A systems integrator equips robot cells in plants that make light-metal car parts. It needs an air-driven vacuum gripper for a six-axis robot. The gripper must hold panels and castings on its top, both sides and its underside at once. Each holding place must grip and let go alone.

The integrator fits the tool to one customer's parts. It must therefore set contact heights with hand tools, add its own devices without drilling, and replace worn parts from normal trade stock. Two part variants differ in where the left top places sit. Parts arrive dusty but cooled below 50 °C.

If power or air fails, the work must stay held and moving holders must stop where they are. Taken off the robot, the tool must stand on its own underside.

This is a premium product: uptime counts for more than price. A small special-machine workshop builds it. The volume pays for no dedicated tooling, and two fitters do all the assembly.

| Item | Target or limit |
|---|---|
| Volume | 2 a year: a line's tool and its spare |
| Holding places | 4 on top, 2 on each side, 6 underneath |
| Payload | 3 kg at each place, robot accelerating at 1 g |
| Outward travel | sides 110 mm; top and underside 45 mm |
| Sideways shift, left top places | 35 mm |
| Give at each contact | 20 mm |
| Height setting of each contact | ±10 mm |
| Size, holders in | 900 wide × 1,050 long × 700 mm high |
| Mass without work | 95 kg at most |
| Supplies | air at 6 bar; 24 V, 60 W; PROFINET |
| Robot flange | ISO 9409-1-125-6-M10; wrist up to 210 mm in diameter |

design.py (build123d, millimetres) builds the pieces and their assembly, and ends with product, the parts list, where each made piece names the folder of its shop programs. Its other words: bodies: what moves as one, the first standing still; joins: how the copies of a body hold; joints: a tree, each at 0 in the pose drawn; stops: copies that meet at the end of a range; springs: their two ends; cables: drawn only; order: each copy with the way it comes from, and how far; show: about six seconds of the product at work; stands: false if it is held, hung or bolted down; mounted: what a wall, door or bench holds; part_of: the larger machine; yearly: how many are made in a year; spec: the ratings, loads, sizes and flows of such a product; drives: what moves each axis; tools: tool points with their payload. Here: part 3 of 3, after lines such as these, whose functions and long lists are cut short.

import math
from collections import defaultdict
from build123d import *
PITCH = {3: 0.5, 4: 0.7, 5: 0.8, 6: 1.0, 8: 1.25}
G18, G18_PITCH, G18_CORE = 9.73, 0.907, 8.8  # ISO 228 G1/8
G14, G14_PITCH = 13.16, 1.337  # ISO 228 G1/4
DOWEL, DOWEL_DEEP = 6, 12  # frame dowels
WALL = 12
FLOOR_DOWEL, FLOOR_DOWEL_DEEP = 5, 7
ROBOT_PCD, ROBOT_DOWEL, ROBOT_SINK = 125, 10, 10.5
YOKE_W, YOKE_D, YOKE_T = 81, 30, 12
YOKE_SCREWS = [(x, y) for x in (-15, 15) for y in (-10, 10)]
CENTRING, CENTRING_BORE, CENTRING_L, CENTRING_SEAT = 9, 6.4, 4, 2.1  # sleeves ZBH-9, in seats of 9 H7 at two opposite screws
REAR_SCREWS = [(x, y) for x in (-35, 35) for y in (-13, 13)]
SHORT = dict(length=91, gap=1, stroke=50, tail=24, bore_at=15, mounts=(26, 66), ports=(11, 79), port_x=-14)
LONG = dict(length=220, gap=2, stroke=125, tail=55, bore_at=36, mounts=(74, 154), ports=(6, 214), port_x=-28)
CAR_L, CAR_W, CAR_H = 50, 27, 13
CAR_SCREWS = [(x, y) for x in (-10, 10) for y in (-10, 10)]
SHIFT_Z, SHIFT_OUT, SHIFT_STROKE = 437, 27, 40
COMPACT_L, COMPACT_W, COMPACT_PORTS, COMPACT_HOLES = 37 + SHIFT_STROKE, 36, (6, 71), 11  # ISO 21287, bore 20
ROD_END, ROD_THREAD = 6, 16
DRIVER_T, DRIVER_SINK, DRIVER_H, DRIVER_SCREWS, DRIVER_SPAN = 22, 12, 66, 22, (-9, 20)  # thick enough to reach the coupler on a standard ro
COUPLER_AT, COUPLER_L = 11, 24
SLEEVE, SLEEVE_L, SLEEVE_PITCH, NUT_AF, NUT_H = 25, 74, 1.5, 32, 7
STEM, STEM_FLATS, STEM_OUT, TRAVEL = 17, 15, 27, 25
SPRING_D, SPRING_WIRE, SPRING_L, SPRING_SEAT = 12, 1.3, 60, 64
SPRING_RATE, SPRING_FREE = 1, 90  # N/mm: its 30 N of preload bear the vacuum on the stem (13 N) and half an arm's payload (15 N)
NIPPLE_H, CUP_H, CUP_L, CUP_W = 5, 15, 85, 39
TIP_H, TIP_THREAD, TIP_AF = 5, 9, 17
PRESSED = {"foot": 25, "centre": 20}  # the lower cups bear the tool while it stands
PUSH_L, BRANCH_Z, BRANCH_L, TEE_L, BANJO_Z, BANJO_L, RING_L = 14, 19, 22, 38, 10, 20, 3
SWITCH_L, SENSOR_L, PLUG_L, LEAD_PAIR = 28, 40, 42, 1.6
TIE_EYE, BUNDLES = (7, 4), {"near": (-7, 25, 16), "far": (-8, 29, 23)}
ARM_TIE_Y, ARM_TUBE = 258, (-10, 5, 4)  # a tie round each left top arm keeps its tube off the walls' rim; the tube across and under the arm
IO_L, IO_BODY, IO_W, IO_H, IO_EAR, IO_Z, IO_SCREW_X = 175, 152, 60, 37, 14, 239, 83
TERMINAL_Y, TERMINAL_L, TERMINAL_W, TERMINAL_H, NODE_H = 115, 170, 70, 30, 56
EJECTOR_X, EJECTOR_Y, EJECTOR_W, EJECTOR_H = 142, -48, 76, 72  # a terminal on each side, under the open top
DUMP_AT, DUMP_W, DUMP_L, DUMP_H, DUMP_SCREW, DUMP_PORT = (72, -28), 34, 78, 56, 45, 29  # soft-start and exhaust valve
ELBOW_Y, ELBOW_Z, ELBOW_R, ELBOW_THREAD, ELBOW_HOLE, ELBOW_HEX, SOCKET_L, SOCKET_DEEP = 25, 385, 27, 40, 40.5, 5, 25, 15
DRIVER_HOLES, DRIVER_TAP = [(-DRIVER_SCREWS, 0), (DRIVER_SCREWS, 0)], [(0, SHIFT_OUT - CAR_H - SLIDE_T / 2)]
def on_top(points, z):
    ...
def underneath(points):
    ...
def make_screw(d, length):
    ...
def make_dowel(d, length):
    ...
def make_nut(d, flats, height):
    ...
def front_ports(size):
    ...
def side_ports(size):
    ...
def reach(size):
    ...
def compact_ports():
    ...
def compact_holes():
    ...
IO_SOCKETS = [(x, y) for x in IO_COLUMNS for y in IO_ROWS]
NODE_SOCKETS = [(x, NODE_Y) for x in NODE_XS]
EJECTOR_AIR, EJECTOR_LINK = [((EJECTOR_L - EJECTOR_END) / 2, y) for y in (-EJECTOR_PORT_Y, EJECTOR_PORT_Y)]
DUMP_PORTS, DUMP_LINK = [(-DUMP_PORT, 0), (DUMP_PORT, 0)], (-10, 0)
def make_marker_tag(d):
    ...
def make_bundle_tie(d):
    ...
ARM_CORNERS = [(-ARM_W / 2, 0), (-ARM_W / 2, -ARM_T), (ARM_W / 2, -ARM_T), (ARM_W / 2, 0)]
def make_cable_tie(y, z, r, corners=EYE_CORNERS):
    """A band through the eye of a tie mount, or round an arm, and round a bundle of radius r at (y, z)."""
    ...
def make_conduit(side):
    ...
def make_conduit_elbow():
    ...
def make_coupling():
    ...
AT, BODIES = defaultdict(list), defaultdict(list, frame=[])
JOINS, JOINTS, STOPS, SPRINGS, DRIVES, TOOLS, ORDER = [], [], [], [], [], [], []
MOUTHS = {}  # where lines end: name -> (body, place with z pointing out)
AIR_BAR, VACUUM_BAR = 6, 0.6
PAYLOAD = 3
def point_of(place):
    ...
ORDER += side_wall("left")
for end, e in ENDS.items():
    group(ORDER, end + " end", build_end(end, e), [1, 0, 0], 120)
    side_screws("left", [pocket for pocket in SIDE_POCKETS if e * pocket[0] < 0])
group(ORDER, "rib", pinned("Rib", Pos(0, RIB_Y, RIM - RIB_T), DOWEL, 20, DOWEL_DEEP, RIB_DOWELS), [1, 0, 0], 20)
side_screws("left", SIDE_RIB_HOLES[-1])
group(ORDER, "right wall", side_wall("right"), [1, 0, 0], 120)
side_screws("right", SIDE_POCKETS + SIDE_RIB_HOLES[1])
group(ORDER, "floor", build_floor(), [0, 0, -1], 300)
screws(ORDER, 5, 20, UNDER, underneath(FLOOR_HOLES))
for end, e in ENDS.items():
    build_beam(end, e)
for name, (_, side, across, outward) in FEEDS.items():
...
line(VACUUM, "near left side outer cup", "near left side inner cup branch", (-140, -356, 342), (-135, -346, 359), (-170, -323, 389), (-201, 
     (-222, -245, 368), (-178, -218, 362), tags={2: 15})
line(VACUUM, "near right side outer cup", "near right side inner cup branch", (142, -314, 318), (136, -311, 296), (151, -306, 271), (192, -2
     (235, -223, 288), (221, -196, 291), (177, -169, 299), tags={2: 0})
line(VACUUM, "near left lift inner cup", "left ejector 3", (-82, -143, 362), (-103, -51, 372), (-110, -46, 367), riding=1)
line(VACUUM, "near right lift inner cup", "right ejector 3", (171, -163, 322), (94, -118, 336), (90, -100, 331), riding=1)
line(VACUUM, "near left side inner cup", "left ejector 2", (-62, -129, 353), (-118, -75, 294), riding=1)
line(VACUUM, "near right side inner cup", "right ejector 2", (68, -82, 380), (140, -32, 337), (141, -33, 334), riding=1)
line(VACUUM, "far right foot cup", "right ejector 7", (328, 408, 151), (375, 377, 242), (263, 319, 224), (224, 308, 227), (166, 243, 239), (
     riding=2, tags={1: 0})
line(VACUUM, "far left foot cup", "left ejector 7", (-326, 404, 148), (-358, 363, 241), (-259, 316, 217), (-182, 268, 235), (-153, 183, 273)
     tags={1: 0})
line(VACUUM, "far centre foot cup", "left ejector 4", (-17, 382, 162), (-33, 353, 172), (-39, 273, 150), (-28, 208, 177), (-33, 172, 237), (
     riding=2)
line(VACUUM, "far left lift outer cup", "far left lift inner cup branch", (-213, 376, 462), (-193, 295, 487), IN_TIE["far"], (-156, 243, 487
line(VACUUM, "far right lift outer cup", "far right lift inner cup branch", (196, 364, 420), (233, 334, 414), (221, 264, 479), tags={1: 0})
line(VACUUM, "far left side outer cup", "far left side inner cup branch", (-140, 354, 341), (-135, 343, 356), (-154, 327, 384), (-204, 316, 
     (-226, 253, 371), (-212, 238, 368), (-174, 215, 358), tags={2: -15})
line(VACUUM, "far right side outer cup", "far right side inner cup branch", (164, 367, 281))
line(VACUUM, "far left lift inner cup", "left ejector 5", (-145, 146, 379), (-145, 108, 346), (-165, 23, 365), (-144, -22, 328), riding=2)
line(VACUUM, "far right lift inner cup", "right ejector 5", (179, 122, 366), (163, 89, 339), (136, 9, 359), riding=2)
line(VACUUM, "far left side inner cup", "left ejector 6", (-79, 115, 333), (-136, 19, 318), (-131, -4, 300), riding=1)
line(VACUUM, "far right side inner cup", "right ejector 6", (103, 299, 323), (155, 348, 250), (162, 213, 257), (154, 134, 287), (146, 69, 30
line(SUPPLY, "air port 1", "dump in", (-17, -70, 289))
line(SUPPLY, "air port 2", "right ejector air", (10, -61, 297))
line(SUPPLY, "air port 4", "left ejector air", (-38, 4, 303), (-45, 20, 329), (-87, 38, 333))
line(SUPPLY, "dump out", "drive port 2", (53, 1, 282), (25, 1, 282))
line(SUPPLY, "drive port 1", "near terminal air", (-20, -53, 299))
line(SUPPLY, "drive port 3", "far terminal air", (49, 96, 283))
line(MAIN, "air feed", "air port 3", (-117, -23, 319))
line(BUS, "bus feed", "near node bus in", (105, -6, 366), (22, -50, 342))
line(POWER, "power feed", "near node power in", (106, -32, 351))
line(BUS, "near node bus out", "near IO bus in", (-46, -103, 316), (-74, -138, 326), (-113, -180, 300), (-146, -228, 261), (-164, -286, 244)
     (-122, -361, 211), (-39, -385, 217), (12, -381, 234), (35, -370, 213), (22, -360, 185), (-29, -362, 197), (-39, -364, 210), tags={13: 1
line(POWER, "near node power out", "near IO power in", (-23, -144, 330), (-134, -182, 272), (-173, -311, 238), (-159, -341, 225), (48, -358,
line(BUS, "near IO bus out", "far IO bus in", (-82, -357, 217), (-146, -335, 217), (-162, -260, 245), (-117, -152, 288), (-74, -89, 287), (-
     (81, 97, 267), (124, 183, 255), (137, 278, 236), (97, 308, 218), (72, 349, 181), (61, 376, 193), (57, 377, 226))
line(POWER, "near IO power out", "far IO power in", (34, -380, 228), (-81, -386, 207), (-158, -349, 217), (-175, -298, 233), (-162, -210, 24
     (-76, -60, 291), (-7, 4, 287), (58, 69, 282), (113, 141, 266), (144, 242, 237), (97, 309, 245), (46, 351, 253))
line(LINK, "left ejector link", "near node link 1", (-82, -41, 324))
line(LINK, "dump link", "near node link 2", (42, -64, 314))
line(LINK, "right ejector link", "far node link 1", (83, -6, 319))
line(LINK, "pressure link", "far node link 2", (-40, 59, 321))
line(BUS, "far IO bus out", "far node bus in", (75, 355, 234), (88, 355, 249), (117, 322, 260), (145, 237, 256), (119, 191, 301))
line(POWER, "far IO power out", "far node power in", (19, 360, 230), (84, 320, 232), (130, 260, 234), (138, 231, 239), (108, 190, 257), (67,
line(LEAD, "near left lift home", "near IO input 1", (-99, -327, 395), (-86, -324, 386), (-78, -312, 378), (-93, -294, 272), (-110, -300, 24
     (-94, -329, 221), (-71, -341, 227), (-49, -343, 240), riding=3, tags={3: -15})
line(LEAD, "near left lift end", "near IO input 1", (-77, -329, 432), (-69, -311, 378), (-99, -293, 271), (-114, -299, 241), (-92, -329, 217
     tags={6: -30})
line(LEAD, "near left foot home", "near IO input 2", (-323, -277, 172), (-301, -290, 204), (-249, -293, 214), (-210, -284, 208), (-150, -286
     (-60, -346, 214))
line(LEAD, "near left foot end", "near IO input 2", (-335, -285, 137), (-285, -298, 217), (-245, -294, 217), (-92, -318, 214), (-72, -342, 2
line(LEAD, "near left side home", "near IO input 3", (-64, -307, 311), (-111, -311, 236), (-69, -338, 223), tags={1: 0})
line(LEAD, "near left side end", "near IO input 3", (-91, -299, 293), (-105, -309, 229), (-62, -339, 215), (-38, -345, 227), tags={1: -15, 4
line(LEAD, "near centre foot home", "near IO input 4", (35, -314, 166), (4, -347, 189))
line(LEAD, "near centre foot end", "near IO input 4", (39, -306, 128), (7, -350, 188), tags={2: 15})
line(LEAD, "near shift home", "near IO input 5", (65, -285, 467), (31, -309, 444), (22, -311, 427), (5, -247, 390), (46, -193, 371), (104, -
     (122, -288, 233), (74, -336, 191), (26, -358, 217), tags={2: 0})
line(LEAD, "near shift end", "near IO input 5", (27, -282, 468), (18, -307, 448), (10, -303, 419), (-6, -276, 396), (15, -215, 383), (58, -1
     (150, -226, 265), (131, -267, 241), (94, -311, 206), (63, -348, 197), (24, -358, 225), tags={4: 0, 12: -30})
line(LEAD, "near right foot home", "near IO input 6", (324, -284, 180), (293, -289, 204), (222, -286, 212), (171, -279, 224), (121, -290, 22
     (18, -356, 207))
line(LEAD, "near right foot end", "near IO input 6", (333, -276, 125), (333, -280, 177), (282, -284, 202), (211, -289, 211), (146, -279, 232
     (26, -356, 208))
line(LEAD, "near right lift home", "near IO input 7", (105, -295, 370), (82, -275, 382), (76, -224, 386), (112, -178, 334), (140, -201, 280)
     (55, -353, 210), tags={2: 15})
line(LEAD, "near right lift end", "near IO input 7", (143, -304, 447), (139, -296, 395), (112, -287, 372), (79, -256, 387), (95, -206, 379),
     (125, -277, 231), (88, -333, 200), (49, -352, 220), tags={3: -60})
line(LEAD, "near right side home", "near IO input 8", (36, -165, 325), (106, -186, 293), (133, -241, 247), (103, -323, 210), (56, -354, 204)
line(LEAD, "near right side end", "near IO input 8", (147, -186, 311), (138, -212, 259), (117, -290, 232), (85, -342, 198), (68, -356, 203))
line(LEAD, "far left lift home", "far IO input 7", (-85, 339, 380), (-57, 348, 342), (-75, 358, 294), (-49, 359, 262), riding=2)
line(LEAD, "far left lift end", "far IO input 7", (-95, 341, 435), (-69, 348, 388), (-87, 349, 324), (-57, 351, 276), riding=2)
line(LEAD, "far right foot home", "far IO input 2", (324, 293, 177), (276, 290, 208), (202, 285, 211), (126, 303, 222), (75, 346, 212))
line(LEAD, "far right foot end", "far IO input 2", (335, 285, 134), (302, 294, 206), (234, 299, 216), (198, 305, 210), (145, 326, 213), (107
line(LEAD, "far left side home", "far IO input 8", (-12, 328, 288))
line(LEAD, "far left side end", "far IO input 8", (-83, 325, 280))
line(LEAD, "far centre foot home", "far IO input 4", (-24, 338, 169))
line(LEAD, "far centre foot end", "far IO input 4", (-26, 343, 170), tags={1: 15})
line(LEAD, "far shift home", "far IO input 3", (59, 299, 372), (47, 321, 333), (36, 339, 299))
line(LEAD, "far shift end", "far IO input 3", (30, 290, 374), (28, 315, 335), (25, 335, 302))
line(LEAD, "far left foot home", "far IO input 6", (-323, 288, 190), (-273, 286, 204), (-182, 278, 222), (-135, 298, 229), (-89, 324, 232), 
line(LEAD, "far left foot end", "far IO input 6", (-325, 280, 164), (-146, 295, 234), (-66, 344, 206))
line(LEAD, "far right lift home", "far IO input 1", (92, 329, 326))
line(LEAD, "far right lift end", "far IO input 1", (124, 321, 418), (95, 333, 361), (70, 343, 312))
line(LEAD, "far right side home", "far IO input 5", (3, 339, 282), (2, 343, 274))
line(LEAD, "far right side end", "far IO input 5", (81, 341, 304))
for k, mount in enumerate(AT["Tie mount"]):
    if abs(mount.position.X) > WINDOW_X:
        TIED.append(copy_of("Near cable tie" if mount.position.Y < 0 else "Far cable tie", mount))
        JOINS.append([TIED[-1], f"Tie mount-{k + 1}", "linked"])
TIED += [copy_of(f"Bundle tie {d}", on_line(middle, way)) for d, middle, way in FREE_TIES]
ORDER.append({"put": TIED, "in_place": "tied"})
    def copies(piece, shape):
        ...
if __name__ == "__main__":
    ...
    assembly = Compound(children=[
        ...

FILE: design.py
        *copies("Marker tag 8", make_marker_tag(8)),  # Marker tag 8
        *copies("Bundle tie 16", make_bundle_tie(16)),  # Bundle tie 16
        *copies("Bundle tie 20", make_bundle_tie(20)),  # Bundle tie 20
        *copies("Bundle tie 25", make_bundle_tie(25)),  # Bundle tie 25
        *copies("Bundle tie 28", make_bundle_tie(28)),  # Bundle tie 28
        *copies("Near cable tie", make_cable_tie(*BUNDLES["near"])),  # Near cable tie
        *copies("Far cable tie", make_cable_tie(*BUNDLES["far"])),  # Far cable tie
        *copies("Arm cable tie", make_cable_tie(*ARM_TUBE, ARM_CORNERS)),  # Arm cable tie
        *copies("Left conduit", make_conduit("left")),  # Left conduit
        *copies("Right conduit", make_conduit("right")),  # Right conduit
        *copies("Conduit elbow", make_conduit_elbow()),  # Conduit elbow
        *copies("Conduit nut", make_nut(ELBOW_THREAD, 48, NUT_H)),  # Conduit nut
        *copies("Conduit coupling", make_coupling()),  # Conduit coupling
        *copies("Lock nut M8", make_nut(8, 13, 4)),  # Lock nut M8
        *copies("Screw M3x10", make_screw(3, 10)),  # Screw M3x10
        *copies("Screw M3x12", make_screw(3, 12)),  # Screw M3x12
        *copies("Screw M4x35", make_screw(4, 35)),  # Screw M4x35
        *copies("Screw M5x12", make_screw(5, 12)),  # Screw M5x12
        *copies("Screw M5x14", make_screw(5, 14)),  # Screw M5x14
        *copies("Screw M5x20", make_screw(5, 20)),  # Screw M5x20
        *copies("Screw M5x25", make_screw(5, 25)),  # Screw M5x25
        *copies("Screw M5x40", make_screw(5, 40)),  # Screw M5x40
        *copies("Screw M6x16", make_screw(6, 16)),  # Screw M6x16
        *copies("Screw M6x20", make_screw(6, 20)),  # Screw M6x20
        *copies("Screw M8x16", make_screw(8, 16)),  # Screw M8x16
        *copies("Screw M8x25", make_screw(8, 25)),  # Screw M8x25
        *copies("Dowel 5x12", make_dowel(FLOOR_DOWEL, 12)),  # Dowel 5x12
        *copies("Dowel 6x20", make_dowel(DOWEL, 20)),  # Dowel 6x20
        *copies("Dowel 10x20", make_dowel(ROBOT_DOWEL, 20)),  # Dowel 10x20
    ])


# ---- Parts list
def female(mouths, d, pitch, depth):
    return [{"male": False, "d": d, "pitch": pitch, "from": list(p), "to": [a - depth * b for a, b in zip(p, way)]} for p, way in mouths]


def male(d, pitch, z0, z1):
    return [{"male": True, "d": d, "pitch": pitch, "from": [0, 0, z0], "to": [0, 0, z1]}]


def made(folder, material="aluminium 6061-T6", finish="aluminium", **more):
    return {"folder": folder, "material": material, "finish": finish, **more}


def bought(name, finish, material, grams, threads=None):
    return {"bought": name, "finish": finish, "material": material, "grams": grams, **({"threads": threads} if threads else {})}


def fitting(kind, name, finish, grams, thread):
    return {kind: bought(name, finish, "brass", grams, thread), kind + " ring": bought(name, "#2a8fd0 plastic", "acetal (POM)", 0.3)}


def centre(z):
    return on_top([(0, 0)], z)


def yoke_threads(size):
    return female(on_top(YOKE_SCREWS, reach(size) - CENTRING_SEAT), 5, PITCH[5], YOKE_T - CENTRING_SEAT)


ANODISED = "#a4a7a8 paint"
SHORT_NAME = "guided pneumatic cylinder DFM-20-50-P-A-KF, ball bushings, double acting, 10 bar"
LONG_NAME = "guided pneumatic cylinder DFM-20-125-B-PPV-A-KF, ball bushings, double acting, 10 bar"
COMPACT_NAME = "compact pneumatic cylinder ADN-20-40-A-P-A, ISO 21287, double acting, 10 bar"
RAIL_NAME = "miniature ball rail slide, size 12 x 150, with long carriage"
PLUNGER_NAME = f"spring plunger M25x1.5, stroke {TRAVEL}, non-rotating, inner spring {SPRING_RATE} N/mm, free length {SPRING_FREE}"
CUP_NAME = "oval suction cup 80 x 40, NBR, with G1/4 nipple"
IO_NAME = "PROFINET input block ET 200eco PN, 16 DI on 8 x M12, 24 V 0.3 A, IP67"
G18_MALE = male(G18, G18_PITCH, 0, -6)
PIECES = {
    **{name: made(name.lower().replace(" ", "_")) for name in ("End wall", "Far end wall", "Side wall", "Cross beam", "Top plate", "Rib", "Floor plate", "Strut", "Neck plate",
                                                               "Top arm", "Mirrored top arm", "Side arm", "Foot plate", "Centre arm", "Slide plate")},
    "Driver": made("driver", threads=female(on_top(DRIVER_TAP, DRIVER_T), 8, PITCH[8], DRIVER_T)),
    "Robot adapter": made("robot_adapter", "aluminium 7075-T6"),
    **{f"Distributor {n}-way": made(f"distributor_{n}") for n in (3, 5)},
    "Short cylinder": bought(SHORT_NAME, ANODISED, "aluminium", 620, female(front_ports(SHORT) + side_ports(SHORT), 5, 0.8, 5) + female(underneath(REAR_SCREWS), 5, 0.8, 8.3)),
    "Short cylinder yoke": bought(SHORT_NAME, "stainless steel", "steel", 450, yoke_threads(SHORT)),
    "Long cylinder": bought(LONG_NAME, ANODISED, "aluminium", 1350, female(front_ports(LONG), 5, 0.8, 5)),
    "Long cylinder yoke": bought(LONG_NAME, "stainless steel", "steel", 800, yoke_threads(LONG)),
    "Centring sleeve": bought("centring sleeve ZBH-9, 9 h7 x 6.4 x 4", "stainless steel", "stainless steel", 1),
    "Compact cylinder": bought(COMPACT_NAME, "aluminium", "aluminium", 170, female(compact_ports(), 5, 0.8, 5) + female(compact_holes(), 5, 0.8, 10)),
    "Compact cylinder rod": bought(COMPACT_NAME, "stainless steel", "steel", 53, male(8, 1.25, COMPACT_L + ROD_END, COMPACT_L + ROD_END + ROD_THREAD)),
    "Angle foot": bought("foot mounting HNA-20", "zinc steel", "steel", 42),
    "Rod coupler": bought("self-aligning rod coupler FK-M8", "zinc steel", "steel", 50, female(underneath([(0, 0)]), 8, 1.25, 15) + male(8, 1.25, COUPLER_L, COUPLER_L + 22)),
    "Rail": bought(RAIL_NAME, "stainless steel", "hardened steel", 92),
    "Carriage": bought(RAIL_NAME, "stainless steel", "hardened steel", 50, female(on_top(CAR_SCREWS, CAR_H), 3, 0.5, 5)),
    "Plunger sleeve": bought(PLUNGER_NAME, "aluminium", "aluminium", 62, male(SLEEVE, SLEEVE_PITCH, 0, -SLEEVE_L) + female([((0, 0, -SLEEVE_L), (0, 0, -1))], G18, G18_PITCH, 8)),
    "Plunger stem": bought(PLUNGER_NAME, "#66676a paint", "stainless steel", 45, female(centre(STEM_OUT), G14, G14_PITCH, 12)),
    **{f"Plunger spring at {SPRING_L - pressed}": bought(PLUNGER_NAME, "stainless steel", "stainless spring steel 301", 8) for pressed in (0, *PRESSED.values())},
    "Plunger nut": bought("lock nut M25x1.5, 32 across flats", "zinc steel", "steel", 21, female(centre(NUT_H), SLEEVE, SLEEVE_PITCH, NUT_H)),
    "Cup nipple": bought(CUP_NAME, "aluminium", "aluminium", 8, male(G14, G14_PITCH, 0, -TIP_THREAD)),
    "Suction cup": bought(CUP_NAME, "#1c2a8c rubber", "rubber NBR", 24),
    "Rest tip": bought("screw plug G1/4 with hexagon head, polyamide", "black plastic", "PA6", 3, male(G14, G14_PITCH, 0, -TIP_THREAD)),
    **fitting("Straight fitting", "push-in fitting QS-G1/8-8", "nickel", 12, G18_MALE),
    **fitting("Inlet fitting", "push-in fitting QS-G1/8-10", "nickel", 18, G18_MALE),
    **fitting("Elbow fitting", "push-in elbow QSL-G1/8-8", "black plastic", 16, G18_MALE),
    **fitting("Tee fitting", "push-in run tee QSTL-G1/8-8", "black plastic", 21, G18_MALE),
    **fitting("Throttle", "one-way flow control valve GRLA-M5-QS-6", "nickel", 13, male(5, 0.8, 0, -4)),
    "Port plug M5": bought("blanking screw M5 x 4 with sealing coat", "zinc steel", "steel", 0.4, male(5, 0.8, 0, -4)),
    "Gallery plug": bought("blanking plug G1/8 with hexagon socket and sealing coat", "nickel", "brass", 3, G18_MALE),
    "Cylinder switch": bought("magnetic cylinder switch SMT-8M, 24 V 10 mA, PNP, with groove clip", "black plastic", "PA6", 3),
    "IO block": bought(IO_NAME, "#4a4b4a paint", "zinc", 900, female(on_top(IO_SOCKETS, IO_H), 12, 1, 9)),
    "IO label strip": bought(IO_NAME, "#2b7f8c plastic", "PC", 1),
    "IO name field": bought(IO_NAME, "white plastic", "PC", 0.5),
    "Name plate": bought("self-adhesive marker plate 60 x 17", "#e4e4dc plastic", "PC", 1),
    "M12 plug": bought("M12 cable plug, keyed, 24 V 4 A, IP67", "black plastic", "TPU", 14, male(12, 1, 0, -7)),
    "Valve terminal": bought("valve terminal, 8 x 5/3 spring-centred exhaust-centre solenoid valves 24 V 1 W, each on a double pilot check plate with bleed button, "
                             "PROFINET node with 2 IO-Link ports", "#b9bcbf paint", "aluminium", 1700, female(on_top(NODE_SOCKETS, NODE_H), 12, 1, 9)),
    "Ejector": bought("terminal of 7 compact vacuum ejectors, nozzle 1.0, normally open, each with air saving, blow-off, check valve, filter and vacuum switch, IO-Link, 24 V 9 W",
                      "#3c4046 plastic", "PA6-GF30", 850, female(on_top([EJECTOR_LINK], EJECTOR_H), 12, 1, 9)),
    "Dump valve": bought("soft-start and exhaust valve 3/2, normally closed, with silencer, 10 bar, 24 V 2 W", "#b9bcbf paint", "aluminium", 320,
                         female(on_top([DUMP_LINK], DUMP_H), 12, 1, 9)),
    "Pressure switch": bought("pressure switch G1/8, 0 to 10 bar, 24 V 20 mA, PNP", "stainless steel", "stainless steel", 35, G18_MALE + female(centre(SENSOR_L), 12, 1, 9)),
    "Socket cap": bought("M12 sealing cap, IP67", "black plastic", "PA6", 2, male(12, 1, 0, -7)),

    "Grommet": bought("oval grommet 86 x 42 for 8 mm plate", "black rubber", "rubber NBR", 8),
    "Tie mount": bought("self-adhesive cable tie mount 28 x 28", "#e4e4dc plastic", "PA6", 2),
    **{name: bought("cable marker tag 48 x 11 with tie", "white plastic", "PA6", 0.5) for name in AT if name.startswith("Marker tag")},
    **{name: bought("cable tie 3.6 x 200", "#e4e4dc plastic", "PA6", 0.5) for name in AT if "cable tie" in name or "Bundle tie" in name},
    "Left conduit": bought("corrugated conduit NW36, 0.3 m", "black plastic", "PA6", 45),
    "Right conduit": bought("corrugated conduit NW36, 0.17 m", "black plastic", "PA6", 26),
    "Conduit elbow": bought("conduit elbow NW36, M40x1.5, with locking clip", "black plastic", "PA6", 70, male(ELBOW_THREAD, 1.5, 0, -WALL - 10)),
    "Conduit nut": bought("lock nut M40x1.5", "black plastic", "PA6", 7, female(centre(NUT_H), ELBOW_THREAD, 1.5, NUT_H)),
    "Conduit coupling": bought("conduit coupling NW36 with connector insert and locking clip", "black plastic", "PA6", 60),
    "Lock nut M8": {"bought": "ISO4035 M8"},
    **{name: {"bought": name.replace("Screw", "ISO4762").replace("Dowel", "ISO2338"), "finish": "zinc steel"} for name in AT if name.startswith(("Screw", "Dowel"))},
}


def every(axis, value):
    return {drive["joint"]: value for drive in DRIVES if drive["joint"].endswith(axis)}


def passage(start, end, bar):
    return {"of": "air", "bar": bar, "in": point_of(start), "out": point_of(end), "bore": 4}


def inside(mouth):
    return MOUTHS[mouth][1] * Pos(Z=-RING_L - 2)


FLOWS = [passage(inside("air port 3"), inside("air port 1"), AIR_BAR), passage(inside("drive port 2"), inside("drive port 1"), AIR_BAR),
         passage(AT["Cup nipple"][0] * Pos(Z=NIPPLE_H), inside("near left lift outer cup"), VACUUM_BAR)]
# Each kind of carrier under its payload, with the robot speeding it up at 1 g
LOADS = [{"on": tool["on"], "newtons": round(2 * 9.81 * PAYLOAD), "way": [0, 0, -1], "at": tool["at"]} for tool in TOOLS if tool["on"].endswith("-1")]

product = {
    "name": "Pneumatic vacuum handling gripper",
    "yearly": 2,
    "part_of": "six-axis handling robot",
    "stands": False,
    "mounted": [adapter],
    "pieces": PIECES,
    "bodies": dict(BODIES),
    "joins": JOINS,
    "joints": JOINTS,
    "stops": STOPS,
    "springs": SPRINGS,
    "drives": DRIVES,
    "tools": TOOLS,
    # Supplies, from the robot's cell through the couplings of the two conduits; each 24 V rail is fused there at 4 A, which the plugs bear:
    #   24 V for sensors and bus, 1 A: grey cable, near valve node > near input block > far input block > far valve node.
    #   24 V switched, 1.5 A, in the same cable: 16 valves (1 W each), 14 ejectors (1.3 W each) and the dump valve (2 W).
    #   PROFINET: green cable, along the same chain.
    #   Air at 6 bar: 10 mm tube to the 5-way distributor, and from there in 8 mm tubes to both ejector terminals and to the dump valve,
    #     which alone feeds the two valve terminals, through the 3-way distributor.
    # Each cylinder has one 5/3 valve and two piloted check valves on its end's terminal, two 6 mm tubes with throttles, and two switches
    #   (home, end) on one socket of its end's input block.
    # Each of the 14 arms and feet has an ejector, a vacuum switch and a tube of its own: it grips and lets go alone, and an open cup affects no other arm or foot.
    # Node ports: near 1 left ejectors, near 2 dump valve, far 1 right ejectors, far 2 pressure switch.
    # The cell's stop button cuts the switched 24 V. The dump valve then vents the drives' supply, every valve springs to its centre, and
    #   the check valves stop and hold each cylinder where it is; a bleed button frees it by hand. The ejectors are normally open and are fed
    #   ahead of the dump valve, so the work stays on the cups.
    # If the air fails, the pressure switch reports it and the check valves hold cylinders, but vacuum only as long as the cups seal. Air comes back through the soft start,
    #   and nothing moves until a valve is switched.
    "cables": CABLES,
    "order": ORDER,
    "show": [
        {"move": every("shift", SHIFT_STROKE), "seconds": 0.8},
        {"move": {**every("lift", SHORT["stroke"]), **every("side", LONG["stroke"])}, "seconds": 1.4},
        {"move": every("foot", SHORT["stroke"]), "seconds": 1},
        {"move": {**every("lift", 0), **every("side", 0), **every("foot", 0)}, "seconds": 1.4},
        {"move": every("shift", 0), "seconds": 0.8},
    ],
    "spec": {"grams": 78000, "volts": 24, "watts": 60, "mates": [[adapter, "PCD 125"]], "flows": FLOWS, "loads": LOADS},
}
